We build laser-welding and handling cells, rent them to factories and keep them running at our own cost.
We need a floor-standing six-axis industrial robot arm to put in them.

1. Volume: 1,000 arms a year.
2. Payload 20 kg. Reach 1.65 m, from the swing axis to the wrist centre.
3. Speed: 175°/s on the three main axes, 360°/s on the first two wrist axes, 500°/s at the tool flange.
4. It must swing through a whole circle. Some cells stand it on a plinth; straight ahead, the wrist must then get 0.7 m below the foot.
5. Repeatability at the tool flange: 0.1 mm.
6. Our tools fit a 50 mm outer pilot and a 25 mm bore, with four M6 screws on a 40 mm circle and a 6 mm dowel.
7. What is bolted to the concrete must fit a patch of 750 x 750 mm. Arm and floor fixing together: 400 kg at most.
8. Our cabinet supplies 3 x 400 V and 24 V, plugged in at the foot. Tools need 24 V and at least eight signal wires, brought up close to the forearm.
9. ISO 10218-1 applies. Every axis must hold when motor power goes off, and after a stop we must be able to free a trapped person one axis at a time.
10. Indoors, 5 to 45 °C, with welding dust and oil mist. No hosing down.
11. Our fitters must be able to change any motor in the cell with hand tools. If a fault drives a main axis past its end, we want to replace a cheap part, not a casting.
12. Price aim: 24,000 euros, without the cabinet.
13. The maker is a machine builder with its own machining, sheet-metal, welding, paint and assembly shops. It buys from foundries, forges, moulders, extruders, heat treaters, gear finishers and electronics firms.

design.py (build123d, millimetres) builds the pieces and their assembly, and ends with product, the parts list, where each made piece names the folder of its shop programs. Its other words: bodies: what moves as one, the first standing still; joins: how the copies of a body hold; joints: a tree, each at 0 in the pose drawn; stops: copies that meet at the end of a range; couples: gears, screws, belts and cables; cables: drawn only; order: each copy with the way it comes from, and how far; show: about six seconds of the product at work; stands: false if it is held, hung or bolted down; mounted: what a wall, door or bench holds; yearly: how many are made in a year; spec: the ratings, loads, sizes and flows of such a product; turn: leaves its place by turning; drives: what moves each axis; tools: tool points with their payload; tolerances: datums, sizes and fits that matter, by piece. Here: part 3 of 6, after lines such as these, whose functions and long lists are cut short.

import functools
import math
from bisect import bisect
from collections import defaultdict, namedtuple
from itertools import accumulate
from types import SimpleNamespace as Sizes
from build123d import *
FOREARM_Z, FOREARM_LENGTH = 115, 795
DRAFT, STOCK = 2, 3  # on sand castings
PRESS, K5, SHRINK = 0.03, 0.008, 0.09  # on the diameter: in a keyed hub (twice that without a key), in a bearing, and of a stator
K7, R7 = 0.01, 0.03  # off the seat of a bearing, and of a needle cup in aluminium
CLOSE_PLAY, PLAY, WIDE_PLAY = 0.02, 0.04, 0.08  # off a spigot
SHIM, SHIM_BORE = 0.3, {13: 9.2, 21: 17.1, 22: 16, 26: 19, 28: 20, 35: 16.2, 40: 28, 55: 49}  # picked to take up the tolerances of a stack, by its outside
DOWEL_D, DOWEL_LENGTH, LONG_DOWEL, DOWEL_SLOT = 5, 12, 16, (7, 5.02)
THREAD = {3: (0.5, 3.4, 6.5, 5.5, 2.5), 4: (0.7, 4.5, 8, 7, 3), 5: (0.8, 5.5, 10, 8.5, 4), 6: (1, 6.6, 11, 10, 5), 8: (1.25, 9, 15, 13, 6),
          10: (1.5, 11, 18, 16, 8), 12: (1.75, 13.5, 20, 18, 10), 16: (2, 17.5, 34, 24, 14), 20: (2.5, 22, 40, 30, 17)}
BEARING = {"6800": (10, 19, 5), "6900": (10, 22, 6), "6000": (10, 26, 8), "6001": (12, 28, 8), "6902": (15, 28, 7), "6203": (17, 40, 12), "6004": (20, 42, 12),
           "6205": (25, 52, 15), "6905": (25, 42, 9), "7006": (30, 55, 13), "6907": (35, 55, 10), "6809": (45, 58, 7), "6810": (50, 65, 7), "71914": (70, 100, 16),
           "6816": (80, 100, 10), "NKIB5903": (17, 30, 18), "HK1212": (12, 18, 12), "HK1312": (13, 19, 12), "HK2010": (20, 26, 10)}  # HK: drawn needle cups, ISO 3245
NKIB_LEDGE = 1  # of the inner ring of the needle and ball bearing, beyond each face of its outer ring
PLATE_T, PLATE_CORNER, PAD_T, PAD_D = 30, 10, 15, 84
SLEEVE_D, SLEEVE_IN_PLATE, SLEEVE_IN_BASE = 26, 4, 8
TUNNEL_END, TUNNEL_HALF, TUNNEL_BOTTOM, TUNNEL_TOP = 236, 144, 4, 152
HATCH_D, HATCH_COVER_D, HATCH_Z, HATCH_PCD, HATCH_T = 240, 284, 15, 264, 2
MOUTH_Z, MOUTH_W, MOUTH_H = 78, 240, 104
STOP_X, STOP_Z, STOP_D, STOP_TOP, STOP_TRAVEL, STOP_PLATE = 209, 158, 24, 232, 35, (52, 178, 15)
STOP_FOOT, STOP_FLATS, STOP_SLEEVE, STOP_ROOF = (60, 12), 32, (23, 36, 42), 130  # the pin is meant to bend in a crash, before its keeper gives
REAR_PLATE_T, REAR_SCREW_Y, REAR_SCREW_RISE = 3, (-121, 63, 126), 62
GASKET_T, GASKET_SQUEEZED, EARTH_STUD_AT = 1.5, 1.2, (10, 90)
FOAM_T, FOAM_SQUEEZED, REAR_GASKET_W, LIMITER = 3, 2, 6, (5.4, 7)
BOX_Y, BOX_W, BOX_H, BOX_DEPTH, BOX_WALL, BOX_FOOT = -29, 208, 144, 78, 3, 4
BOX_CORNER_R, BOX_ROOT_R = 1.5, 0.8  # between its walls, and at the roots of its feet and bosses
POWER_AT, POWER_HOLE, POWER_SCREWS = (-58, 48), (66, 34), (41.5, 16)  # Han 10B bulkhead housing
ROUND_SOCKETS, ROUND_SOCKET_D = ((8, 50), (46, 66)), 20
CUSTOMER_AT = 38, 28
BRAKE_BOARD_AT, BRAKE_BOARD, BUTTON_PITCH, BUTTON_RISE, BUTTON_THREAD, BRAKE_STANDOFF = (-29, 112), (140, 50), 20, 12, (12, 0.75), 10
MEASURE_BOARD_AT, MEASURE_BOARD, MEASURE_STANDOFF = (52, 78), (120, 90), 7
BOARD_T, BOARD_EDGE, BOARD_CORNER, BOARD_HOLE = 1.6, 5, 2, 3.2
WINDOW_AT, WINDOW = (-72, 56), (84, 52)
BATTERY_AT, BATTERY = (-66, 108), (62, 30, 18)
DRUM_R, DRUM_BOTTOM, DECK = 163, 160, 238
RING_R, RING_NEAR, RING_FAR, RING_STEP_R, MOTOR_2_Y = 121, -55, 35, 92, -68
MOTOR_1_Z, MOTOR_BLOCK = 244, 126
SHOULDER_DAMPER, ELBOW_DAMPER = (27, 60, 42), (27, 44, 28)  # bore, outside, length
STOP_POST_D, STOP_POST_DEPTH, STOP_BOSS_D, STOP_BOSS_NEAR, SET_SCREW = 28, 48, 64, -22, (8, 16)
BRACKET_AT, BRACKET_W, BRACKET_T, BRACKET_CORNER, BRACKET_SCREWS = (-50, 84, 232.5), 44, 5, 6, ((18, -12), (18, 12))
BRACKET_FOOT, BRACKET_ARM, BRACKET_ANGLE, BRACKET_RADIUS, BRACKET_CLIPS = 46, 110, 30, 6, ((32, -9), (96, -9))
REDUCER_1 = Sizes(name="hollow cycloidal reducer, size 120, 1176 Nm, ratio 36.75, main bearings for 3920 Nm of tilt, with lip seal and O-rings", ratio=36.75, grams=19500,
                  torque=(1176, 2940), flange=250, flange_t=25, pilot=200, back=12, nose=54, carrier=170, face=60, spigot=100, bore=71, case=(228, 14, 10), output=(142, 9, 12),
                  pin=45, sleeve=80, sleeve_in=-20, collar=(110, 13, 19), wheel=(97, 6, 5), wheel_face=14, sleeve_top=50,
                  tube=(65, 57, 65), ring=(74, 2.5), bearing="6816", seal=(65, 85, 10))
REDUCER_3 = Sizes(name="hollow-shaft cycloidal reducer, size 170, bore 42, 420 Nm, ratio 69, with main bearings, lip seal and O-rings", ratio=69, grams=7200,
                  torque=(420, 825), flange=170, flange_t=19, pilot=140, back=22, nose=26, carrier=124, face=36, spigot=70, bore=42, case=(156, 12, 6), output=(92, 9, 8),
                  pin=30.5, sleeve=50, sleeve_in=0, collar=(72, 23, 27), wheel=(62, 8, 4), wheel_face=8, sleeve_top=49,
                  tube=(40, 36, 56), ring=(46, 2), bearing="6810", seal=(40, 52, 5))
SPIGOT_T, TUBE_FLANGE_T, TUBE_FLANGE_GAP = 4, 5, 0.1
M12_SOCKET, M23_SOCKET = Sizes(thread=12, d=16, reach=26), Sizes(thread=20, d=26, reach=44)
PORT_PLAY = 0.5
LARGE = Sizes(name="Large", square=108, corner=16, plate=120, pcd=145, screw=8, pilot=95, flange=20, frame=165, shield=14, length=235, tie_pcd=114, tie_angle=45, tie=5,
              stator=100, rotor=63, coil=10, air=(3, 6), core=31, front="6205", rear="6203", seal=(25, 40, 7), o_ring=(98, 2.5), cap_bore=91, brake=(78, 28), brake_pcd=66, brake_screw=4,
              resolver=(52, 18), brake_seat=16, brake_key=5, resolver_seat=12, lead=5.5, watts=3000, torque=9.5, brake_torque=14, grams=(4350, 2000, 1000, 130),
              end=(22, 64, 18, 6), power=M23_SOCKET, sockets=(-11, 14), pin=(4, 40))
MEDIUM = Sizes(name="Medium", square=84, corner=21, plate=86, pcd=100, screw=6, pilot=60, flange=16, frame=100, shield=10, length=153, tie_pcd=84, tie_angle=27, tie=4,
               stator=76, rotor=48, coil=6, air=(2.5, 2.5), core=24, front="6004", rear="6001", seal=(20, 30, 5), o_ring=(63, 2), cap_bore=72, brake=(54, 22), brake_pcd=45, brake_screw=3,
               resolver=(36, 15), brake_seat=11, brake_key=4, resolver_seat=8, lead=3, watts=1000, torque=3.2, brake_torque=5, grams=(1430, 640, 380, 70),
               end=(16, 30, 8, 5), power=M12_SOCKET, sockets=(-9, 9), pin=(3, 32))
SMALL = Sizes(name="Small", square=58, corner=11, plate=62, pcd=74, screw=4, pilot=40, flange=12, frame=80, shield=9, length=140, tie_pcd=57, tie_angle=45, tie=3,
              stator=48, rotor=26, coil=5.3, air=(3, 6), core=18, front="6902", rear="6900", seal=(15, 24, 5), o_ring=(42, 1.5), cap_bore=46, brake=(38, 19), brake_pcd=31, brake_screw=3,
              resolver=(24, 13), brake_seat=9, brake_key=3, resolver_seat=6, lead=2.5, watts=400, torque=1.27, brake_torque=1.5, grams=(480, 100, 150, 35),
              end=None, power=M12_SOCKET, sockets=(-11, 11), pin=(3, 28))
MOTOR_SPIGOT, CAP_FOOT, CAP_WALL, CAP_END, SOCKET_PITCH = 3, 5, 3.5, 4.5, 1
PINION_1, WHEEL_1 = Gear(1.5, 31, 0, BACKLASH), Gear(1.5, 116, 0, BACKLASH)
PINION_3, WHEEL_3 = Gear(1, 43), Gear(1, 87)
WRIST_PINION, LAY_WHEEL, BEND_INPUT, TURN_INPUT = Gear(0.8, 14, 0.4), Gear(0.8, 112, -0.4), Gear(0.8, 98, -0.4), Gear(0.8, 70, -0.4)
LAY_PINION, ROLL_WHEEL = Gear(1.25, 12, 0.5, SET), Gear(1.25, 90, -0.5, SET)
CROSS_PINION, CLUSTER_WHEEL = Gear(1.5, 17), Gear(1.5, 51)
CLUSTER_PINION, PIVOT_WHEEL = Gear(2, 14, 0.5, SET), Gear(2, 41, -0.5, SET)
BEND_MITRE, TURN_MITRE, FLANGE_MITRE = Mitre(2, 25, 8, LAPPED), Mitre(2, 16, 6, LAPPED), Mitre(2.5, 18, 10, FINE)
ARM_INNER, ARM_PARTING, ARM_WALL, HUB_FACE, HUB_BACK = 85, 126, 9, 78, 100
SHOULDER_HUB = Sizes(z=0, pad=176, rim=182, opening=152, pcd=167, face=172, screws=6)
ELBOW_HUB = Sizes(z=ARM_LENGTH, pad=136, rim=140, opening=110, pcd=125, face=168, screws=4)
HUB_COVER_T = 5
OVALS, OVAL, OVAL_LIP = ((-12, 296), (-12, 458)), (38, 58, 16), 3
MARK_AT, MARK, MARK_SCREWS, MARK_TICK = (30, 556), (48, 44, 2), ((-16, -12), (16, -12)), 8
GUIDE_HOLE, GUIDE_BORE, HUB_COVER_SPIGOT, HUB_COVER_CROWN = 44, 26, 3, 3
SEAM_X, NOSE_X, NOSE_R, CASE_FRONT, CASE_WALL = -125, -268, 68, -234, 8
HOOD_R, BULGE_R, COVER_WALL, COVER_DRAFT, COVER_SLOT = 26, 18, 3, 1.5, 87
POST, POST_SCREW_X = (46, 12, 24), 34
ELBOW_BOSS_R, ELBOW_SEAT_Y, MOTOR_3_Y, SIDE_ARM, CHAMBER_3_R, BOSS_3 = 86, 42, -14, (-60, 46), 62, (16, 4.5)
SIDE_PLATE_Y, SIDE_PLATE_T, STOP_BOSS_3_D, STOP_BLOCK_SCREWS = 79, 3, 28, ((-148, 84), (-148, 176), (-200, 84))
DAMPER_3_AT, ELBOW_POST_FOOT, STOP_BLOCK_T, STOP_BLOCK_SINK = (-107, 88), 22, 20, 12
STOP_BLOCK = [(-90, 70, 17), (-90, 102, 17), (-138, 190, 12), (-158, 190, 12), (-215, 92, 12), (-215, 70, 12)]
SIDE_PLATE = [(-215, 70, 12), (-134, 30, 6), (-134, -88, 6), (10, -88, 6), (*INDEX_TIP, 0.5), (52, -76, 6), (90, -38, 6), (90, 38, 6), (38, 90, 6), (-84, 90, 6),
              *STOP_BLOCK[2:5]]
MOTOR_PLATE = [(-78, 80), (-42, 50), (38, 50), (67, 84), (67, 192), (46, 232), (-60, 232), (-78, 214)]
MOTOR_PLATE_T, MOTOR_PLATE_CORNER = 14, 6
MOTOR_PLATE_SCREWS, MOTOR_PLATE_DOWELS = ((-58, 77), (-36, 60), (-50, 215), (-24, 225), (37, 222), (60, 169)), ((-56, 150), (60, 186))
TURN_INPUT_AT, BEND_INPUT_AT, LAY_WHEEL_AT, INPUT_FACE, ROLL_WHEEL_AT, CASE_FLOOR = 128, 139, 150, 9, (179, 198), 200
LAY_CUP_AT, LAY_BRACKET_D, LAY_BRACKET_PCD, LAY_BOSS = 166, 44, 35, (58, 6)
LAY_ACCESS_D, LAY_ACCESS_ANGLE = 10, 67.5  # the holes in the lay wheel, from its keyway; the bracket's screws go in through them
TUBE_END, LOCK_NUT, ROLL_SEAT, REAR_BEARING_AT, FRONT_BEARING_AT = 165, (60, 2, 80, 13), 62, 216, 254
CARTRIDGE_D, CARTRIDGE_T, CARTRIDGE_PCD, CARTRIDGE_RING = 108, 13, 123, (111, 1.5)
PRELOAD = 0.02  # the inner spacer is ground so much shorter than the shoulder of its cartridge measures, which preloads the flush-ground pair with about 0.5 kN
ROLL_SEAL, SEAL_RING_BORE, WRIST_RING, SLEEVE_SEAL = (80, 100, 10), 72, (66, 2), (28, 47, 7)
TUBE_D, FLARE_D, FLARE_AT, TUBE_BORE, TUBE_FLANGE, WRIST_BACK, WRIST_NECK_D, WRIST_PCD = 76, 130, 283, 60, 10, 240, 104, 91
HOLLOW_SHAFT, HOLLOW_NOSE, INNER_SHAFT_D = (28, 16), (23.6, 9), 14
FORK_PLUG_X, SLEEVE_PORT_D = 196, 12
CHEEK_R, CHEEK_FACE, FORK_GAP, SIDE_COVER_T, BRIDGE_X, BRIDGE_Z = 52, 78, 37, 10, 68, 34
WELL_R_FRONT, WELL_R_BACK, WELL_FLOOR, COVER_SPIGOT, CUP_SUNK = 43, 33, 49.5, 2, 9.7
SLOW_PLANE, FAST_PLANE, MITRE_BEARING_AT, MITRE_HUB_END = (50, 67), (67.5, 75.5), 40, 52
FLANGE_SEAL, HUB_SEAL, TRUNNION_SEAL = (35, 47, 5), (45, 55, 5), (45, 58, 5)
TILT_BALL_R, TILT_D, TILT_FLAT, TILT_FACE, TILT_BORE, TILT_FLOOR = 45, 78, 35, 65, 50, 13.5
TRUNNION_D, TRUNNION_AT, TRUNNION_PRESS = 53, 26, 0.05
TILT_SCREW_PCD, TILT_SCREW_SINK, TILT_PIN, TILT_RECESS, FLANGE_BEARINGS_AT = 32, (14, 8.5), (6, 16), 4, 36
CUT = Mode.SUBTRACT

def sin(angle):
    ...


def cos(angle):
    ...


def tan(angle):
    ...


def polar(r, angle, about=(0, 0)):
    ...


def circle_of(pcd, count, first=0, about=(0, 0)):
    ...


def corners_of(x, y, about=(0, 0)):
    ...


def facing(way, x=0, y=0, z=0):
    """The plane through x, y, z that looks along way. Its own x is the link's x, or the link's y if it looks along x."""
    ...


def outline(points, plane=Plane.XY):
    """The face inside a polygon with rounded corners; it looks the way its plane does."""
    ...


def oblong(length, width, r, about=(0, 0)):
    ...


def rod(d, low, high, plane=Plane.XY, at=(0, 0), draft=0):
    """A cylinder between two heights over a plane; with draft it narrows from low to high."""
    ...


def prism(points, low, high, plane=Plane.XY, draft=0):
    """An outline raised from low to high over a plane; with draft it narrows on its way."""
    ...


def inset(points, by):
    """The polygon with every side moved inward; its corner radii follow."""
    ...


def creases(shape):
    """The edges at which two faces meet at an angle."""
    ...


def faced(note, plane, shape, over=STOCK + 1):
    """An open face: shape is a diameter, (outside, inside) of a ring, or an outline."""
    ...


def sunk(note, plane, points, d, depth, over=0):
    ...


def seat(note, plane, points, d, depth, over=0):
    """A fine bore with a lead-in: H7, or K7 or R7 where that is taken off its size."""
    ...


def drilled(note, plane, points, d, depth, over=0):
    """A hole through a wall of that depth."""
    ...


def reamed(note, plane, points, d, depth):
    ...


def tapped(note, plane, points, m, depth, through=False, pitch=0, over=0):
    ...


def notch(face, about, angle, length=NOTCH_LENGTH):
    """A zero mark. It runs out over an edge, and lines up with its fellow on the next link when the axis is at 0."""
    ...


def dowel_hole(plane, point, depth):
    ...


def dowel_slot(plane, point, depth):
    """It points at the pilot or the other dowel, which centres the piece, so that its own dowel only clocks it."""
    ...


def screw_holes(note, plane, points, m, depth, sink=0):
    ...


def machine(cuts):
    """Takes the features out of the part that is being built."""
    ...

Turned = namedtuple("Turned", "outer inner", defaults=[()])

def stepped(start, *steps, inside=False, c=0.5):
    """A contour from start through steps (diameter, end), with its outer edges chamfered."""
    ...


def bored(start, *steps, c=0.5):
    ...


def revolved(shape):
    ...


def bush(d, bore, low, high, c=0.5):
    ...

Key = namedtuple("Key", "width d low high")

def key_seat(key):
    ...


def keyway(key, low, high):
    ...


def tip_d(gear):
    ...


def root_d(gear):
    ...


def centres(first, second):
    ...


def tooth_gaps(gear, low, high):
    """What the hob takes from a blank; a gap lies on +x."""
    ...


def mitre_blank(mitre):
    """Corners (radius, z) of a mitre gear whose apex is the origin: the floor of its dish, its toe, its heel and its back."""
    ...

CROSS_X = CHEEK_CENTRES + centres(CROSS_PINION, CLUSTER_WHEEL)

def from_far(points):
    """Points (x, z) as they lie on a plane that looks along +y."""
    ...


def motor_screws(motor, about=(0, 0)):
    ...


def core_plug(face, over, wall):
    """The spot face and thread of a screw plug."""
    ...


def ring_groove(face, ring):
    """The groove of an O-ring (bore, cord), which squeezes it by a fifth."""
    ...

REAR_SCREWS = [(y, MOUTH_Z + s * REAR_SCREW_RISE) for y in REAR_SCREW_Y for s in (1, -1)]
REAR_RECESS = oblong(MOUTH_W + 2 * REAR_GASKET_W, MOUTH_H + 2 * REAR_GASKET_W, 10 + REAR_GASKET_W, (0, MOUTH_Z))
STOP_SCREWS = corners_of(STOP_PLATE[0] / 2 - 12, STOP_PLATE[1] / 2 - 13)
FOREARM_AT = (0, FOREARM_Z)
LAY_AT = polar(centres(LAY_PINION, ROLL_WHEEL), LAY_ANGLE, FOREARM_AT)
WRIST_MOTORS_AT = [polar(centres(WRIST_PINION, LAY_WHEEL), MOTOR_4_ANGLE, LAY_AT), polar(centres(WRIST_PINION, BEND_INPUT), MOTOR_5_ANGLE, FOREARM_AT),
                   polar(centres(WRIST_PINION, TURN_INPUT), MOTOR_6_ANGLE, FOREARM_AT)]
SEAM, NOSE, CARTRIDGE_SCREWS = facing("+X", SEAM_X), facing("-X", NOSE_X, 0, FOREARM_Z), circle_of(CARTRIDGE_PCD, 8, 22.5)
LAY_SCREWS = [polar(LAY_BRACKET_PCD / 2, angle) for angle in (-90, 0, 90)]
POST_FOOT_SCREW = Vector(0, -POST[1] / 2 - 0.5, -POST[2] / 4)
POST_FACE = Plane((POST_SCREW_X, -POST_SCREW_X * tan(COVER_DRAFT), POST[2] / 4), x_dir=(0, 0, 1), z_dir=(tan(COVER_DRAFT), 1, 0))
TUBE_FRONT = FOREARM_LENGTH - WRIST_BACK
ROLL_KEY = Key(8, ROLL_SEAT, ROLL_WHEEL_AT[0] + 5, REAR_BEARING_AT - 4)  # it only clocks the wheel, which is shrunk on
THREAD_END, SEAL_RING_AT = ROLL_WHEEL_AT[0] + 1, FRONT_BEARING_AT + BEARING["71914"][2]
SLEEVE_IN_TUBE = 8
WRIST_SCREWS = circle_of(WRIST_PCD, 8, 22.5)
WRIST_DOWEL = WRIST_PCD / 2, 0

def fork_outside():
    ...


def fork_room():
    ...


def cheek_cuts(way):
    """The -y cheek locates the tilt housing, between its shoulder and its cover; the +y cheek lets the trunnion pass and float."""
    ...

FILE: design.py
FORK_BACK, FORK_PLUG_FACES = facing("+X", WRIST_BACK), [facing("+Z", FORK_PLUG_X, 0, CHEEK_R), facing("-Z", FORK_PLUG_X, 0, -CHEEK_R)]
FORK_CUTS = [*cheek_cuts("-Y"), *cheek_cuts("+Y"), faced("face of the forearm", FORK_BACK, (WRIST_NECK_D + 2, 44)),
             seat("pilot and bearing of the hollow shaft", FORK_BACK, [(0, 0)], BEARING["6907"][1] - K7, WRIST_BACK - CROSS_X - 20),
             tapped("forearm", FORK_BACK, WRIST_SCREWS, 6, 13), dowel_hole(FORK_BACK, WRIST_DOWEL, 6.5), ring_groove(FORK_BACK, WRIST_RING),
             notch(facing("-X", -CHEEK_R), (-FORK_GAP - 3, 0), 0)]
FORK_PLUG_CUTS = [cut for face in FORK_PLUG_FACES for cut in core_plug(face, STOCK, 7)]


def make_wrist_fork():
    with BuildPart() as fork:
        add(fork_outside())
        add(fork_room(), mode=CUT)
        machine(FORK_CUTS + FORK_PLUG_CUTS)
    return fork.part


# ---------------------------------------------------------------- small pieces of the base
def turned(shape, cuts=(), gaps=()):
    """A turned piece, less its teeth gaps, key seats and holes."""
    with BuildPart() as piece:
        add(revolved(shape))
        if gaps:
            add(list(gaps), mode=CUT)
        if cuts:
            machine(cuts)
    return piece.part


def flat(shape, t, holes=(), windows=(), cuts=()):
    """A flat piece: its outline, less round holes (diameter, points), windows and tapped holes."""
    with BuildPart() as piece:
        with BuildSketch():
            add(outline(shape))
            for d, points in holes:
                with Locations(*points):
                    Circle(d / 2, mode=CUT)
            for window in windows:
                add(outline(window), mode=CUT)
        extrude(amount=t)
        if cuts:
            machine(cuts)
    return piece.part


FOOT_PAD = bush(PAD_D, SLEEVE_D + 0.2, 0, PAD_T, 1)
GUIDE_SLEEVE = bush(SLEEVE_D - PLAY, 18, 0, SLEEVE_IN_PLATE + PAD_T + SLEEVE_IN_BASE - 0.5)
STOP_PIN = Turned(stepped(0, STOP_FOOT, (STOP_D, STOP_TOP - STOP_Z + STOP_FOOT[1]), c=1))
BOARD_HOLES = {name: corners_of(size[0] / 2 - BOARD_EDGE, size[1] / 2 - BOARD_EDGE) for name, size in (("brake", BRAKE_BOARD), ("measure", MEASURE_BOARD))}
BOARD_HOLES["brake"] += [(0, side * (BRAKE_BOARD[1] / 2 - BOARD_EDGE)) for side in (1, -1)]
MEASURE_STANDOFFS = [(MEASURE_BOARD_AT[0] + x, MEASURE_BOARD_AT[1] + y) for x, y in BOARD_HOLES["measure"]]
BATTERY_SCREWS = [(BATTERY_AT[0] + side * (BATTERY[0] / 2 + 6), BATTERY_AT[1]) for side in (1, -1)]
REAR_OUTLINE = oblong(2 * TUNNEL_HALF - 10, TUNNEL_TOP - TUNNEL_BOTTOM - 4, 10, (0, MOUTH_Z))
BOTTOM_COVER = dict(shape=oblong(HATCH_COVER_D, HATCH_COVER_D, HATCH_COVER_D / 2), t=HATCH_T, holes=[(THREAD[5][1], circle_of(HATCH_PCD, 6, 30))])
STOP_KEEPER = dict(shape=oblong(STOP_PLATE[0] - 2, STOP_PLATE[1] - 2, 7), t=STOP_PLATE[2], cuts=screw_holes("screws", facing("+Z", z=STOP_PLATE[2]), STOP_SCREWS, 10, STOP_PLATE[2]),
                   windows=[oblong(STOP_D + 1, STOP_D + 2 * STOP_TRAVEL, (STOP_D + 1) / 2)])
REAR_PLATE = dict(shape=REAR_OUTLINE, t=REAR_PLATE_T, holes=[(THREAD[5][1], REAR_SCREWS)], windows=[oblong(*WINDOW, 10, WINDOW_AT)],
                  cuts=[drilled("standoffs", facing("+Z", z=REAR_PLATE_T), MEASURE_STANDOFFS, 4.2, REAR_PLATE_T),
                        drilled("earth stud", facing("+Z", z=REAR_PLATE_T), [EARTH_STUD_AT], 5, REAR_PLATE_T),
                        tapped("battery", facing("+Z", z=REAR_PLATE_T), BATTERY_SCREWS, 3, REAR_PLATE_T, through=True)])
REAR_GASKET = dict(shape=inset(REAR_RECESS, 0.5), t=FOAM_T, holes=[], windows=[oblong(MOUTH_W, MOUTH_H, 10, (0, MOUTH_Z))])
BOX_GASKET = dict(shape=oblong(BOX_W, BOX_H, 8, (BOX_Y, MOUTH_Z)), t=FOAM_T, holes=[(LIMITER[1] + 0.5, REAR_SCREWS[:4])], windows=[oblong(BOX_W - 16, BOX_H - 16, 30, (BOX_Y, MOUTH_Z))])
ROUND_GASKETS = {name: dict(shape=oblong(d, d, d / 2), t=GASKET_T, holes=[(bore, [(0, 0)]), (6, circle_of(pcd, count, 180 / count))]) for name, d, bore, pcd, count in (
    ("Bottom gasket", HATCH_COVER_D, HATCH_D, HATCH_PCD, 6),
    *((name, hub.rim, hub.opening, hub.pcd, hub.screws) for name, hub in (("Shoulder gasket", SHOULDER_HUB), ("Elbow hub gasket", ELBOW_HUB))))}
BUTTONS = [(BRAKE_BOARD_AT[0] + BUTTON_PITCH * (k - 2.5), BRAKE_BOARD_AT[1] + BUTTON_RISE) for k in range(6)]
BRAKE_BOSSES = [(BRAKE_BOARD_AT[0] + x, BRAKE_BOARD_AT[1] + y) for x, y in BOARD_HOLES["brake"]]
BRAKE_BOARD_Z = BOX_DEPTH - BOX_WALL - BRAKE_STANDOFF


def make_foot_pad():
    return turned(FOOT_PAD)


def make_guide_sleeve():
    return turned(GUIDE_SLEEVE)


def make_stop_pin():
    flats = [prism(corners_of(10, STOP_FOOT[0] / 2, (side * (STOP_FLATS / 2 + 10), 0)), 0, STOP_FOOT[1]) for side in (1, -1)]
    return turned(STOP_PIN, gaps=flats)


def post_tip(damper):
    """The damper is pushed on over this bead."""
    return STOP_POST_D + 2, damper[2] + 2


# The shoulder's post slips into the frame, and a set screw stands in its groove; the elbow's is pressed in.
SHOULDER_POST = Turned(stepped(-STOP_POST_DEPTH, (STOP_POST_D - WIDE_PLAY, -RING_FAR - 4), (STOP_POST_D - 2, 4 - RING_FAR), (STOP_POST_D - WIDE_PLAY, SHOULDER_DAMPER[2]), post_tip(SHOULDER_DAMPER)))
ELBOW_POST = Turned(stepped(0.5 - STOP_BLOCK_T, (ELBOW_POST_FOOT + 2 * PRESS, 0), (STOP_POST_D + 0.2, ELBOW_DAMPER[2]), post_tip(ELBOW_DAMPER)))


def make_shoulder_stop_post():
    return turned(SHOULDER_POST)


def make_elbow_stop_post():
    return turned(ELBOW_POST)

def make_stop_keeper():
    return flat(**STOP_KEEPER)


def make_bottom_cover():
    return flat(**BOTTOM_COVER)


def make_rear_plate():
    return flat(**REAR_PLATE)


def make_rear_gasket():
    return flat(**REAR_GASKET)


def make_box_gasket():
    return flat(**BOX_GASKET)


def make_round_gasket(name):
    return flat(**ROUND_GASKETS[name])


def make_brake_board():
    return flat(oblong(*BRAKE_BOARD, BOARD_CORNER), BOARD_T, [(BOARD_HOLE, BOARD_HOLES["brake"])])


def make_measurement_board():
    return flat(oblong(*MEASURE_BOARD, BOARD_CORNER), BOARD_T, [(BOARD_HOLE, BOARD_HOLES["measure"])])


def box_body(wall=0):
    """The connector box, in y and z of the base, rising from the rear plate; with wall, the room in it."""
    with BuildPart() as box:
        add(prism(oblong(BOX_W - 2 * wall, BOX_H - 2 * wall, 8 - wall, (BOX_Y, MOUTH_Z)), 0, BOX_DEPTH - wall, draft=COVER_DRAFT))
        fillet(box.faces().sort_by(Axis.Z)[-1].edges(), 5.5 - wall)
        for y, z in REAR_SCREWS[:4]:
            corner = (y + math.copysign(13, y - BOX_Y), z + math.copysign(13, z - MOUTH_Z))
            bay = prism(oblong(38 + 2 * wall, 38 + 2 * wall, 6 + wall, corner), -1 if wall else BOX_FOOT, BOX_DEPTH + 1, draft=-COVER_DRAFT)
            add(bay if wall else bay.fillet(BOX_ROOT_R, bay.faces().sort_by(Axis.Z)[0].edges()), mode=CUT)
        if wall:
            fillet([edge for edge in creases(box.part) if edge.center().Z > 1], BOX_CORNER_R)
            add([rod(8, BOX_DEPTH, BRAKE_BOARD_Z, at=at, draft=1) for at in BRAKE_BOSSES], mode=CUT)
            fillet([wire.edge() for wire in box.faces().sort_by(Axis.Z)[-1].inner_wires()], BOX_ROOT_R)
    return box.part


def box_holes():
    rounds = ((ROUND_SOCKET_D + 0.4, [*ROUND_SOCKETS, CUSTOMER_AT]), (BUTTON_THREAD[0] + 0.4, BUTTONS), (THREAD[4][1], corners_of(*POWER_SCREWS, POWER_AT)))
    return [*[rod(d, BOX_DEPTH - BOX_WALL - 1, BOX_DEPTH + 1, at=at) for d, points in rounds for at in points],
            prism(oblong(*POWER_HOLE, 3, POWER_AT), BOX_DEPTH - BOX_WALL - 1, BOX_DEPTH + 1), *[rod(LIMITER[1] - WIDE_PLAY, -1, BOX_FOOT + 1, at=at) for at in REAR_SCREWS[:4]],
            *[rod(2.4, BRAKE_BOARD_Z - 1, BRAKE_BOARD_Z + 9.5, at=at, draft=0.6) for at in BRAKE_BOSSES]]


def make_connector_box():
    with BuildPart() as box:
        add(box_body())
        add(box_body(BOX_WALL), mode=CUT)
        add(box_holes(), mode=CUT)
    return box.part


# ---------------------------------------------------------------- pieces at the reducers
def cable_tube(reducer):
    (d, bore, top), foot = reducer.tube, -reducer.face - SPIGOT_T
    return Turned(stepped(foot - TUBE_FLANGE_T, (reducer.spigot - PLAY, foot - TUBE_FLANGE_GAP), (d, top)), bored(foot - TUBE_FLANGE_T, (bore, top), c=1))


def centre_wheel(reducer, gear):
    low, top = reducer.collar[2], reducer.sleeve_top - BEARING[reducer.bearing][2]
    shape = Turned(stepped(low, (tip_d(gear), low + reducer.wheel_face), (reducer.sleeve + 3.5, top)), bored(low, (reducer.sleeve + 0.02, top)))
    pcd, count, m = reducer.wheel
    return shape, screw_holes("screws", facing("+Z", z=low + reducer.wheel_face), circle_of(pcd, count), m, reducer.wheel_face), (low, low + reducer.wheel_face)


def tube_pin_hole(reducer):
    """The output's dowel passes the flange, so that the lip seal cannot drag the tube round."""
    return [drilled("dowel", facing("-Z", z=-reducer.face - SPIGOT_T - TUBE_FLANGE_T), [(reducer.pin, 0)], DOWEL_D + 0.1, TUBE_FLANGE_T)]


def end_key(motor):
    d, reach, shoulder, width = motor.end
    return Key(width, d, width - 1 - reach, 1 - shoulder - width)


def motor_pinion(motor, gear, hub, middle, face):
    """A pinion that is shrunk on a motor's shaft, up to the shoulder; it is a little wider than its wheel."""
    (d, _, shoulder, _), teeth = motor.end, (middle - face / 2 - 1, middle + face / 2 + 1)
    shape = Turned(stepped(teeth[0], (tip_d(gear), teeth[1]), (hub, -shoulder)), bored(teeth[0], (d - PRESS, -shoulder)))
    return Sizes(shape=shape, gear=gear, teeth=teeth, key=end_key(motor), ends=(teeth[0], -shoulder), cuts=())


PINIONS = {name: motor_pinion(motor, gear, hub, reducer.collar[2] + reducer.wheel_face / 2 - motor_at, reducer.wheel_face) for name, motor, gear, hub, reducer, motor_at in (
    ("Swing pinion", LARGE, PINION_1, 38, REDUCER_1, MOTOR_1_Z - DRUM_BOTTOM), ("Elbow pinion", MEDIUM, PINION_3, 28, REDUCER_3, ELBOW_SEAT_Y - MOTOR_3_Y))}


def make_cable_tube(reducer):
    return turned(cable_tube(reducer), tube_pin_hole(reducer))


def make_centre_wheel(reducer, gear):
    shape, cuts, teeth = centre_wheel(reducer, gear)
    return turned(shape, cuts, [tooth_gaps(gear, *teeth)])


# ---------------------------------------------------------------- motors
def octagon(square, corner, r=0):
    a, b = square / 2, square / 2 - corner
    return [(x, y, r) for x, y in ((a, -b), (a, b), (b, a), (-b, a), (-a, b), (-a, -b), (-b, -a), (b, -a))]


def flange_outline(motor):
    return octagon(motor.plate, motor.plate // 20)


def tie_angles(motor):
    return motor.tie_angle, 180 - motor.tie_angle, 180 + motor.tie_angle, 360 - motor.tie_angle


def ties(motor):
    return [polar(motor.tie_pcd / 2, angle) for angle in tie_angles(motor)]


def winding(motor):
    """Where the stator's end windings begin and end."""
    return motor.flange + MOTOR_SPIGOT + motor.air[0], motor.frame - MOTOR_SPIGOT - motor.air[1]


def cap_z(motor):
    return motor.frame + motor.shield


def brake_screws(motor):
    return circle_of(motor.brake_pcd, 3, 90)


def brake_pin(motor):
    return polar(motor.brake_pcd / 2, 30)


def brake_pilot(motor):
    d, outside, _ = BEARING[motor.rear]
    return (d + outside) // 2 + 1


def lead_at(motor):
    """Where the stator's lead passes the shield and the brake."""
    return 0, -(motor.cap_bore + motor.brake[0]) / 4


def motor_flange_cuts(motor):
    back, front = facing("+Z", z=motor.flange + MOTOR_SPIGOT), facing("-Z")
    (_, d, w), (shaft, seal, seal_w) = BEARING[motor.front], motor.seal
    through = motor.flange + 2 * MOTOR_SPIGOT
    return [sunk("way of the shaft", back, [(0, 0)], shaft + 2, through + 0.5), seat("bearing", back, [(0, 0)], d - K7, w),
            seat("seal", back.offset(-w), [(0, 0)], seal, seal_w + 0.5),
            drilled("mounting screws", back.offset(-MOTOR_SPIGOT), motor_screws(motor), THREAD[motor.screw][1], motor.flange),
            tapped("tie screws", back.offset(-MOTOR_SPIGOT), ties(motor), motor.tie, motor.flange, through=True),
            ring_groove(front, motor.o_ring)]


def make_motor_flange(motor):
    with BuildPart() as flange:
        extrude(outline(flange_outline(motor)), motor.flange)
        add(revolved(bush(motor.pilot - PLAY, 0, -MOTOR_SPIGOT, 1)))
        add(revolved(bush(motor.stator - WIDE_PLAY, 0, 1, motor.flange + MOTOR_SPIGOT)))
        machine(motor_flange_cuts(motor))
    return flange.part


def motor_section(motor):
    """The drawn profile of the frame, with two flutes in each side."""
    a, b, flute = motor.square / 2, motor.square / 2 - motor.corner, motor.square / 36
    side = [(a, -b), *[(a - deep * flute / 1.5, at + u * flute) for at in (-0.62 * b, 0.62 * b) for u, deep in ((-1.5, 0), (-0.7, 1), (0.7, 1), (1.5, 0))], (a, b)]
    return [(x * cos(turn) - y * sin(turn), x * sin(turn) + y * cos(turn)) for turn in (0, 90, 180, 270) for x, y in side]


def motor_bore(motor):
    return bored(motor.flange, (motor.stator, motor.frame))


def tie_port(motor):
    """The holes of the tie screws come with the profile, and are wider than drilled ones."""
    return THREAD[motor.tie][1] + PORT_PLAY


def make_motor_frame(motor):
    with BuildPart() as frame:
        with BuildSketch(Plane.XY.offset(motor.flange)):
            add(outline(motor_section(motor)))
            with Locations(*ties(motor)):
                Circle(tie_port(motor) / 2, mode=CUT)
        extrude(amount=motor.frame - motor.flange)
        add(revolved(Turned(motor_bore(motor))), mode=CUT)
    return frame.part


def motor_shield_cuts(motor):
    front, (_, outside, w) = facing("-Z", z=motor.frame - MOTOR_SPIGOT), BEARING[motor.rear]
    through = motor.shield + MOTOR_SPIGOT
    return [seat("bearing and shim", front, [(0, 0)], outside - K7, w + SHIM), seat("pilot of the brake", front.offset(-w - SHIM), [(0, 0)], brake_pilot(motor), through - w),
            reamed("pin of the brake", front, from_far([brake_pin(motor)]), motor.pin[0], through + 0.5),
            drilled("stator lead", front, from_far([lead_at(motor)]), motor.lead + 1, through),
            drilled("tie screws", front.offset(-MOTOR_SPIGOT), ties(motor), THREAD[motor.tie][1], motor.shield),
            tapped("brake", front, from_far(brake_screws(motor)), motor.brake_screw, through, through=True)]


def make_motor_shield(motor):
    with BuildPart() as shield:
        extrude(outline(octagon(motor.square, motor.corner), Plane.XY.offset(motor.frame)), motor.shield)
        add(revolved(bush(motor.stator - WIDE_PLAY, 0, motor.frame - MOTOR_SPIGOT, motor.frame + 1)))
        machine(motor_shield_cuts(motor))
    return shield.part


def cap_grooves(motor, low, wall=0):
    """The ways of the tie screws in the corners of the cap."""
    width = THREAD[motor.tie][3] + 1.5 + 2 * wall
    slot = oblong(30, width, width / 2 - 0.5, (motor.tie_pcd / 2 + 15 - width / 2, 0))
    return [prism(slot, low, motor.length + 1, Plane.XY.rotated((0, 0, turn)), -1) for turn in tie_angles(motor)]


def cap_body(motor):
    with BuildPart() as cap:
        add(prism(octagon(motor.square, motor.corner, 5), cap_z(motor), motor.length, draft=COVER_DRAFT))
        fillet(cap.faces().sort_by(Axis.Z)[-1].edges(), 2.5)
        add(cap_grooves(motor, cap_z(motor) + CAP_FOOT), mode=CUT)
    return cap.part


def cap_room(motor):
    with BuildPart() as room:
        add(prism(inset(octagon(motor.square, motor.corner, 7), CAP_WALL), cap_z(motor), motor.length - CAP_END, draft=COVER_DRAFT))
        fillet(room.faces().sort_by(Axis.Z)[-1].edges(), 1)
        add(cap_grooves(motor, cap_z(motor) - 1, 2), mode=CUT)
    return room.part


def socket_faces(motor):
    """The power and the signal socket: in the end of a small cap, and in the -y side of the others."""
    if motor is SMALL:
        return [facing("+Z", 0, y, motor.length) for y in motor.sockets]
    z = motor.length - CAP_END - motor.power.thread / 2 - 3
    return [Plane((x, (z - cap_z(motor)) * tan(COVER_DRAFT) - motor.square / 2, z), x_dir=(1, 0, 0), z_dir=(0, -1, tan(COVER_DRAFT))) for x in motor.sockets]


def cap_cuts(motor):
    wall = CAP_END if motor is SMALL else CAP_WALL
    return [tapped("socket", face, [(0, 0)], socket.thread, wall, through=True, pitch=SOCKET_PITCH) for socket, face in zip((motor.power, M12_SOCKET), socket_faces(motor))]


def cap_holes(motor):
    return [rod(THREAD[motor.tie][1] + 0.4, cap_z(motor) - 1, cap_z(motor) + CAP_FOOT + 1, at=at, draft=COVER_DRAFT) for at in ties(motor)]


def make_motor_cap(motor):
    with BuildPart() as cap:
        add(cap_body(motor))
        add([cap_room(motor), *cap_holes(motor)], mode=CUT)
        machine(cap_cuts(motor))
    return cap.part


def brake_key(motor):
    return Key(motor.brake_key, motor.brake_seat, cap_z(motor) + 3, cap_z(motor) + 3 + {3: 8, 4: 12, 5: 14}[motor.brake_key])


def motor_shaft(motor, teeth=None, gear=None):
    """The shaft, with a keyed end or with its pinion cut on it."""
    (d, _, _), (rear, _, rear_w), inside = BEARING[motor.front], BEARING[motor.rear], motor.frame - MOTOR_SPIGOT
    if gear:
        tip = teeth[0], (tip_d(gear), teeth[1]), (math.floor(2 * root_d(gear) - 0.4) / 2, teeth[1] + 11)
    else:
        tip = -motor.end[1], (motor.end[0], -motor.end[2])
    resolver = cap_z(motor) + motor.brake[1] + 4
    return Turned(stepped(*tip, (d + K5, motor.flange + MOTOR_SPIGOT), (motor.core + PRESS, inside - 2), (rear + 3, inside), (rear + K5, inside + rear_w + 1),
                          (motor.brake_seat, resolver), (motor.resolver_seat + PRESS / 2, resolver + motor.resolver[1] - 5), c=0.4))


WRIST_MOTOR_X = SEAM_X + MOTOR_PLATE_T
SHAFTS = {"Large motor shaft": (LARGE, None, None), "Elbow motor shaft": (MEDIUM, None, None),
          **{f"{name} motor shaft": (SMALL, (-WRIST_MOTOR_X - at - INPUT_FACE - 0.5, -WRIST_MOTOR_X - at + 0.5), WRIST_PINION)
             for name, at in (("Roll", LAY_WHEEL_AT), ("Bend", BEND_INPUT_AT), ("Turn", TURN_INPUT_AT))}}


def make_motor_shaft(name):
    motor, teeth, gear = SHAFTS[name]
    return turned(motor_shaft(motor, teeth, gear), gaps=[key_seat(brake_key(motor)), tooth_gaps(gear, *teeth) if gear else key_seat(end_key(motor))])


# ---------------------------------------------------------------- harness bracket and covers of the lower arm
BRACKET_BEND = Pos(BRACKET_FOOT, 0, BRACKET_T + BRACKET_RADIUS)
BRACKET_SLOPE = Plane(BRACKET_BEND * Rot(0, -BRACKET_ANGLE, 0) * Pos(0, 0, -BRACKET_RADIUS))
BRACKET_CUTS = [*screw_holes("screws", facing("+Z", z=BRACKET_T), BRACKET_SCREWS, 6, BRACKET_T), tapped("clips", BRACKET_SLOPE, BRACKET_CLIPS, 5, BRACKET_T, through=True)]


def bracket_leg(length, way):
    """A flat leg that runs along x, one way or the other, from the edge of the bend."""
    return [(0, -BRACKET_W / 2), (way * length, -BRACKET_W / 2, BRACKET_CORNER), (way * length, BRACKET_W / 2, BRACKET_CORNER), (0, BRACKET_W / 2)]


def make_harness_bracket():
    with BuildPart() as bracket:
        add(prism(bracket_leg(BRACKET_FOOT, -1), 0, BRACKET_T, facing("+Z", BRACKET_FOOT)))
        revolve(outline(corners_of(BRACKET_W / 2, BRACKET_T / 2), facing("+X", BRACKET_FOOT, 0, BRACKET_T / 2)), Axis(BRACKET_BEND.position, (0, -1, 0)), BRACKET_ANGLE)
        add(prism(bracket_leg(BRACKET_ARM, 1), -BRACKET_T, 0, BRACKET_SLOPE))
        machine(BRACKET_CUTS)
    return bracket.part


def hub_cover(hub):
    """The harness enters through the middle of the shoulder's cover."""
    r, low, high = hub.rim / 2, -HUB_COVER_SPIGOT, HUB_COVER_T + HUB_COVER_CROWN
    shape = Turned([(hub.opening / 2 - 0.7, low), (hub.opening / 2 - 0.2, low + 0.5), (hub.opening / 2 - 0.2, 0), (r - 0.5, 0), (r, 0.5), (r, HUB_COVER_T - 2), (r - 2, HUB_COVER_T),
                    (r - 16, HUB_COVER_T), (r - 28, high)], bored(low, (GUIDE_HOLE, high)) if hub is SHOULDER_HUB else ())
    return shape, screw_holes("screws", facing("+Z", z=HUB_COVER_T), circle_of(hub.pcd, hub.screws, 180 / hub.screws), 5, HUB_COVER_T)


def make_hub_cover(hub):
    return turned(*hub_cover(hub))


def plug_body():
    with BuildPart() as plug:
        add(prism(inset(oblong(*OVAL), -OVAL_LIP), 0, 2))
        fillet(plug.faces().sort_by(Axis.Z)[-1].edges(), 1.2)
        add(prism(inset(oblong(*OVAL), -0.2), 0, -ARM_WALL + 1, draft=1))
    return plug.part


def plug_room():
    return prism(inset(oblong(*OVAL), 3), 1 - ARM_WALL, -1, draft=3)


def make_oval_plug():
    with BuildPart() as plug:
        add(plug_body())
        add(plug_room(), mode=CUT)
    return plug.part


ZERO_MARK = dict(shape=oblong(*MARK[:2], 4), t=MARK[2], holes=[(THREAD[4][1], MARK_SCREWS)])
MARK_TICKS = [(MARK_TICK * k, MARK[1] / 2 - (18 if k == 0 else 11), MARK[1] / 2 - 2) for k in range(-2, 3)]


def make_zero_mark():
    with BuildPart() as mark:
        add(flat(**ZERO_MARK))
        add([prism(corners_of(0.08, (high - low) / 2, (x, (low + high) / 2)), MARK[2] - 0.3, MARK[2]) for x, low, high in MARK_TICKS], mode=CUT)
    return mark.part


# ---------------------------------------------------------------- gear case of the elbow
def shimmed_seat(note, face, points, bearing):
    """A blind seat for a bearing and its shim, with room behind the inner ring."""
    _, d, w = BEARING[bearing]
    return [seat(note, face, points, d - K7, w + SHIM), sunk("room behind the inner ring", face, points, SHIM_BORE[d], w + 1)]


def motor_plate_cuts():
    """The plate is drawn in y and z of the elbow, and rises from the seam."""
    back, front, (_, tail, tail_w) = facing("+Z", z=MOTOR_PLATE_T), facing("-Z"), BEARING["6900"]
    dowel, span = Vector(MOTOR_PLATE_DOWELS[0]), Vector(MOTOR_PLATE_DOWELS[1]) - Vector(MOTOR_PLATE_DOWELS[0])
    return [seat("pilots of the motors", front, from_far(WRIST_MOTORS_AT), SMALL.pilot, MOTOR_PLATE_T + 0.5),
            seat("floating bearing of the inner shaft", front, from_far([FOREARM_AT]), tail + 0.01, tail_w + 1.5), *shimmed_seat("bearing of the lay shaft", front, from_far([LAY_AT]), "6000"),
            dowel_hole(front, from_far(MOTOR_PLATE_DOWELS)[0], 7), dowel_slot(Plane(dowel, x_dir=span, z_dir=front.z_dir), (span.length, 0), 7),
            *screw_holes("screws", back, MOTOR_PLATE_SCREWS, 5, MOTOR_PLATE_T, 5.5),
            tapped("motors", back, [p for at in WRIST_MOTORS_AT for p in motor_screws(SMALL, at)], SMALL.screw, 9.5)]


def make_motor_plate():
    with BuildPart() as plate:
        extrude(outline([(*p, MOTOR_PLATE_CORNER) for p in MOTOR_PLATE]), MOTOR_PLATE_T)
        machine(motor_plate_cuts())
    return plate.part


POST_SECTION = [(0, -POST[1]), (POST[0], -POST[1]), (POST[0], -POST[0] * tan(COVER_DRAFT)), (0, 0)]
POST_CUTS = [drilled("foot screw", facing("+X", POST[0]), [(POST_FOOT_SCREW.Y, POST_FOOT_SCREW.Z)], THREAD[4][1], POST[0]),
             tapped("cover screw", POST_FACE, [(0, 0)], 5, POST[1] - 0.5, through=True)]


def make_cover_post():
    with BuildPart() as post:
        extrude(outline(POST_SECTION), POST[2] / 2, both=True)
        machine(POST_CUTS)
    return post.part


SIDE_PLATE_BAY = ELBOW_HUB.pad + 9
SIDE_PLATE_FLAT = dict(shape=from_far(SIDE_PLATE), t=SIDE_PLATE_T, holes=[(SIDE_PLATE_BAY, [(0, 0)]), (THREAD[10][1], from_far(STOP_BLOCK_SCREWS))])
STOP_BLOCK_TOP = facing("+Z", z=STOP_BLOCK_T)
STOP_BLOCK_FLAT = dict(shape=from_far(STOP_BLOCK), t=STOP_BLOCK_T, cuts=[*screw_holes("screws", STOP_BLOCK_TOP, from_far(STOP_BLOCK_SCREWS), 10, STOP_BLOCK_T, STOP_BLOCK_SINK),
                                                                       seat("stop post", STOP_BLOCK_TOP, from_far([DAMPER_3_AT]), ELBOW_POST_FOOT, STOP_BLOCK_T + 0.5)])


def make_side_plate():
    return flat(**SIDE_PLATE_FLAT)


def make_stop_block():
    return flat(**STOP_BLOCK_FLAT)


ROLL_BEARING = BEARING["71914"]
ROLL_SHOULDER, CARTRIDGE_END = (REAR_BEARING_AT + ROLL_BEARING[2], FRONT_BEARING_AT), CARTRIDGE_T - NOSE_X
# The bearings of axis 4 stand back to back on the shoulder of a steel cartridge, which grows with them and with the tube, so that fit and preload stay when it is warm.
CARTRIDGE = Turned(stepped(REAR_BEARING_AT - 0.5, (CARTRIDGE_D - PLAY, -NOSE_X), (2 * NOSE_R, CARTRIDGE_END), c=0.8),
                   bored(REAR_BEARING_AT - 0.5, (ROLL_BEARING[1] - K7, ROLL_SHOULDER[0]), (92, ROLL_SHOULDER[1]), (ROLL_BEARING[1] - K7, CARTRIDGE_END)))
CARTRIDGE_FACE = facing("+Z", z=CARTRIDGE_END)
CARTRIDGE_CUTS = [*screw_holes("screws", CARTRIDGE_FACE, CARTRIDGE_SCREWS, 5, CARTRIDGE_T, 5.5), notch(CARTRIDGE_FACE, (NOSE_R - 3, 0), 0)]
SEAL_RING = bush(ROLL_SEAL[0], SEAL_RING_BORE, SEAL_RING_AT, FLARE_AT, 0.8)  # hardened, for the lip of the seal and as the shoulder of the front bearing
INNER_SPACER = bush(78, ROLL_BEARING[0] + 0.1, ROLL_SHOULDER[0] + PRELOAD, ROLL_SHOULDER[1])
TURN_KEY, BEND_KEY, LAY_KEY = Key(4, 12, TURN_INPUT_AT, TURN_INPUT_AT + INPUT_FACE - 1), Key(5, 24, BEND_INPUT_AT + 4, BEND_INPUT_AT + 22), Key(4, 12, LAY_WHEEL_AT + 2, LAY_WHEEL_AT + 14)


def spur_wheel(gear, teeth, key, hub=None, nose=None, cuts=()):
    """A keyed wheel: teeth from and to, a hub (diameter, end) above them, and a nose (diameter, start) below."""
    low, top = nose[1] if nose else teeth[0], hub[1] if hub else teeth[1]
    steps = [*([(nose[0], teeth[0])] if nose else []), (tip_d(gear), teeth[1]), *([hub] if hub else [])]
    return Sizes(shape=Turned(stepped(low, *steps, c=0.4), bored(low, (key.d, top))), gear=gear, teeth=teeth, key=key, ends=(low, top), cuts=cuts)


CLUSTER_KEY, PIVOT_KEY = Key(4, 22, *FAST_PLANE), Key(5, 16, SLOW_PLANE[0], SLOW_PLANE[1] - 1)
PIVOT_BEARING_AT = TRUNNION_AT + 2
PIVOT_RING = PIVOT_BEARING_AT - NKIB_LEDGE, PIVOT_BEARING_AT + BEARING["NKIB5903"][2] + NKIB_LEDGE
LAY_ACCESS = drilled("ways of the bracket's screws", facing("+Z", z=LAY_WHEEL_AT + INPUT_FACE), circle_of(LAY_BRACKET_PCD, 4, LAY_ACCESS_ANGLE), LAY_ACCESS_D, INPUT_FACE)
WHEELS = {"Roll wheel": spur_wheel(ROLL_WHEEL, ROLL_WHEEL_AT, ROLL_KEY, (78, REAR_BEARING_AT)),
          "Lay wheel": spur_wheel(LAY_WHEEL, (LAY_WHEEL_AT, LAY_WHEEL_AT + INPUT_FACE), LAY_KEY, (22, LAY_CUP_AT - 0.5), cuts=[LAY_ACCESS]),
          "Bend input wheel": spur_wheel(BEND_INPUT, (BEND_INPUT_AT, BEND_INPUT_AT + INPUT_FACE), BEND_KEY, (32, TUBE_END - 1)),
          "Turn input wheel": spur_wheel(TURN_INPUT, (TURN_INPUT_AT, TURN_INPUT_AT + INPUT_FACE), TURN_KEY), **PINIONS,
          "Cluster wheel": spur_wheel(CLUSTER_WHEEL, FAST_PLANE, CLUSTER_KEY), "Turn wheel": spur_wheel(PIVOT_WHEEL, SLOW_PLANE, PIVOT_KEY, nose=(24, PIVOT_RING[1]))}
LAY_TEETH, LAY_WINDOW_AT = (ROLL_WHEEL_AT[0] - 0.5, CASE_FLOOR - 1), LAY_CUP_AT + BEARING["HK1312"][2]
LAY_SHAFT = Turned(stepped(-SEAM_X - BEARING["6000"][2], (10 + K5, -SEAM_X), (11.8, LAY_WHEEL_AT), (LAY_KEY.d + PRESS, LAY_CUP_AT - 0.5), (BEARING["HK1312"][0], LAY_TEETH[0]),
                           (tip_d(LAY_PINION), LAY_TEETH[1]), (BEARING["HK1212"][0], CASE_FLOOR + BEARING["HK1212"][2] - 0.5), c=0.4))

# The lay pinion runs between two needle cups. The rear one sits in a bracket that reaches round the pinion, and is piloted in line with the front one.
LAY_BRACKET = Turned(stepped(LAY_CUP_AT, (LAY_BRACKET_D - CLOSE_PLAY, CASE_FLOOR)), bored(LAY_CUP_AT, (BEARING["HK1312"][1] - R7, LAY_WINDOW_AT), (22, CASE_FLOOR), c=0.3))
LAY_BRACKET_CUTS = [sunk("window for the roll wheel", facing("+Z", z=CASE_FLOOR), [(-centres(LAY_PINION, ROLL_WHEEL), 0)], tip_d(ROLL_WHEEL) + 3, CASE_FLOOR - LAY_WINDOW_AT),
                    drilled("screws", facing("+Z", z=CASE_FLOOR), LAY_SCREWS, THREAD[5][1], CASE_FLOOR - LAY_CUP_AT)]
MITRE_APEX = FOREARM_LENGTH - CROSS_X
NOSE_BEARING_AT, INNER_END = 27, MITRE_APEX - 14
HOLLOW_END, TURN_HUB_END = MITRE_APEX - NOSE_BEARING_AT, NOSE_BEARING_AT - SHIM
BEND_MITRE_KEY, TURN_MITRE_KEY = Key(5, 24, 37, MITRE_HUB_END - 1), Key(3, 9, 16, NOSE_BEARING_AT - 1)
HOLLOW_KEYS = (BEND_KEY, Key(5, BEND_MITRE_KEY.d, MITRE_APEX - BEND_MITRE_KEY.high, MITRE_APEX - BEND_MITRE_KEY.low))
INNER_KEYS = (TURN_KEY, Key(3, TURN_MITRE_KEY.d, MITRE_APEX - TURN_MITRE_KEY.high, MITRE_APEX - TURN_MITRE_KEY.low))
# The nose of the hollow shaft stands free in the bend mitre, so that no press closes the seat in it. Its bearing locates the inner shaft, whose tail floats in the motor plate.
HOLLOW = Turned(stepped(BEND_INPUT_AT, (24 + PRESS, TUBE_END - 1), (25 + K5, TUBE_END + BEARING["6905"][2] + 1), (HOLLOW_SHAFT[0], MITRE_APEX - MITRE_HUB_END),
                        (BEND_MITRE_KEY.d + PRESS / 2, HOLLOW_END - HOLLOW_NOSE[1]), (HOLLOW_NOSE[0], HOLLOW_END), c=0.4),
                bored(BEND_INPUT_AT, (HOLLOW_SHAFT[1], HOLLOW_END - BEARING["6800"][2]), (BEARING["6800"][1] - K7 / 2, HOLLOW_END), c=0.3))
INNER = Turned(stepped(-SEAM_X - BEARING["6900"][2], (10 + K5, -SEAM_X), (TURN_KEY.d + PRESS, TURN_INPUT_AT + INPUT_FACE), (INNER_SHAFT_D, HOLLOW_END - BEARING["6800"][2] - 2),
                       (12.5, HOLLOW_END - BEARING["6800"][2]), (10 + K5, HOLLOW_END - 0.2), (TURN_MITRE_KEY.d + PRESS / 2, INNER_END), c=0.4))
SLEEVE_AT = TUBE_FRONT - SLEEVE_IN_TUBE, MITRE_APEX - MITRE_BEARING_AT - BEARING["6907"][2] - SHIM
WRIST_SLEEVE = Turned(stepped(SLEEVE_AT[0], (BEARING["6907"][1] - PLAY, SLEEVE_AT[1])),
                      bored(SLEEVE_AT[0], (SLEEVE_SEAL[1], SLEEVE_AT[0] + SLEEVE_SEAL[2]), (44, SLEEVE_AT[1] - 6), (49, SLEEVE_AT[1])))
SLEEVE_PORTS = [drilled("oil ports", Plane((*polar(BEARING["6907"][1] / 2, angle), FOREARM_LENGTH - FORK_PLUG_X), z_dir=(*polar(1, angle), 0)), [(0, 0)], SLEEVE_PORT_D, 7)
                for angle in (0, 90, 180, 270)]


def make_roll_cartridge():
    return turned(CARTRIDGE, CARTRIDGE_CUTS)


def make_seal_ring():
    return turned(SEAL_RING)


def make_inner_spacer():
    return turned(INNER_SPACER)


def make_lay_bracket():
    return turned(LAY_BRACKET, LAY_BRACKET_CUTS)


def make_wheel(name):
    wheel = WHEELS[name]
    return turned(wheel.shape, wheel.cuts, [tooth_gaps(wheel.gear, *wheel.teeth), keyway(wheel.key, *wheel.ends)])


def make_lay_shaft():
    return turned(LAY_SHAFT, gaps=[tooth_gaps(LAY_PINION, *LAY_TEETH), key_seat(LAY_KEY)])


def make_hollow_shaft():
    return turned(HOLLOW, gaps=[key_seat(key) for key in HOLLOW_KEYS])


def make_inner_shaft():
    return turned(INNER, gaps=[key_seat(key) for key in INNER_KEYS])


def make_wrist_sleeve():
    return turned(WRIST_SLEEVE, SLEEVE_PORTS)


# ---------------------------------------------------------------- wrist
def mitre_gear(mitre, steps, bore, key=None, full_heel=False):
    """A mitre gear with its hub or shank in steps behind it. bore: (diameter, end), through if it ends where the steps do."""
    floor, toe, heel, back = mitre_blank(mitre)
    behind = stepped(back[1], *steps, c=0.4)
    outer = [toe, heel, *behind[2:]] if full_heel else [toe, heel, back, (steps[0][0] / 2, back[1]), *behind[2:]]
    inner = [toe, floor, *bored(floor[1], bore, c=0.4)] if bore[1] == steps[-1][1] else [toe, floor, (bore[0] / 2, floor[1]), (bore[0] / 2, bore[1]), (0, bore[1])]
    return Sizes(shape=Turned(outer, inner), mitre=mitre, key=key, ends=(floor[1] - 1, steps[-1][1]))


COVER_BEARING_AT = CHEEK_FACE - COVER_SPIGOT
COVER_JOURNAL = ((13, COVER_BEARING_AT), (10 + K5, COVER_BEARING_AT + BEARING["6000"][2]))
CROSS_TEETH = FAST_PLANE
CROSS_STEPS = ((40, WELL_FLOOR - BEARING["6907"][2]), (35 + K5, WELL_FLOOR), (21, CROSS_TEETH[0]), (tip_d(CROSS_PINION), CROSS_TEETH[1]), *COVER_JOURNAL)
FLANGE_KEY = Key(5, 16, 19, FLANGE_BEARINGS_AT - 1)
# The journal of the bend mitre is ground to size, and grows to k5 on its shaft.
MITRES = {"Bend mitre": mitre_gear(BEND_MITRE, ((40, MITRE_BEARING_AT), (BEARING["6907"][0], MITRE_HUB_END)), (BEND_MITRE_KEY.d, MITRE_HUB_END), BEND_MITRE_KEY),
          "Turn mitre": mitre_gear(TURN_MITRE, ((17, TURN_HUB_END),), (TURN_MITRE_KEY.d, TURN_HUB_END), TURN_MITRE_KEY),
          "Bend cross shaft": mitre_gear(BEND_MITRE, CROSS_STEPS, (12, 26)),
          "Turn cross shaft": mitre_gear(TURN_MITRE, ((2 * mitre_blank(TURN_MITRE)[2][0], 30), *CROSS_STEPS), (12, 18), full_heel=True),
          "Pivot shaft": mitre_gear(FLANGE_MITRE, ((22, PIVOT_RING[0] - SHIM), (17 + K5, PIVOT_RING[1] - 0.5), (PIVOT_KEY.d + PRESS / 2, SLOW_PLANE[1]), *COVER_JOURNAL), (12, 20)),
          "Flange mitre": mitre_gear(FLANGE_MITRE, ((35, FLANGE_BEARINGS_AT - SHIM),), (FLANGE_KEY.d, FLANGE_BEARINGS_AT - SHIM), FLANGE_KEY)}
CLUSTER_TEETH = (SLOW_PLANE[0], FAST_PLANE[0])
CLUSTER_JOURNAL = BEARING["HK2010"][0]
CLUSTER_SHAFT = Turned(stepped(WELL_FLOOR - CUP_SUNK + 0.5, (CLUSTER_JOURNAL, CLUSTER_TEETH[0]), (tip_d(CLUSTER_PINION), CLUSTER_TEETH[1]), (CLUSTER_KEY.d + PRESS, FAST_PLANE[1]),
                               (CLUSTER_JOURNAL, COVER_BEARING_AT + CUP_SUNK - 0.5), c=0.4))
# Four M8 screws of class 12.9, at 40 Nm, carry 270 Nm from the bend wheel to the tilt housing by friction; two hardened pins clock it.
TILT_SCREWS, TILT_PINS = ([polar(TILT_SCREW_PCD / 2, side * angle) for angle in angles for side in (1, -1)] for angles in ((56, 112), (17,)))
BEND_HUB_AT, BEND_WHEEL_FACE = TILT_FLAT - TILT_RECESS, facing("+Z", z=SLOW_PLANE[1])
BEND_WHEEL = Turned(stepped(BEND_HUB_AT, (HUB_SEAL[0] - PLAY, TILT_FLAT + 1), (HUB_SEAL[0] + K5, WELL_FLOOR), (48.5, SLOW_PLANE[0]), (tip_d(PIVOT_WHEEL), SLOW_PLANE[1]),
                            (12, COVER_BEARING_AT), COVER_JOURNAL[1], c=0.4))
BEND_WHEEL_CUTS = [drilled("screws", BEND_WHEEL_FACE, TILT_SCREWS, 8.4, SLOW_PLANE[1] - BEND_HUB_AT), sunk("screws", BEND_WHEEL_FACE, TILT_SCREWS, *TILT_SCREW_SINK),
                   reamed("pins", facing("-Z", z=BEND_HUB_AT), TILT_PINS, TILT_PIN[0] - K7, TILT_PIN[1] / 2 + 1)]
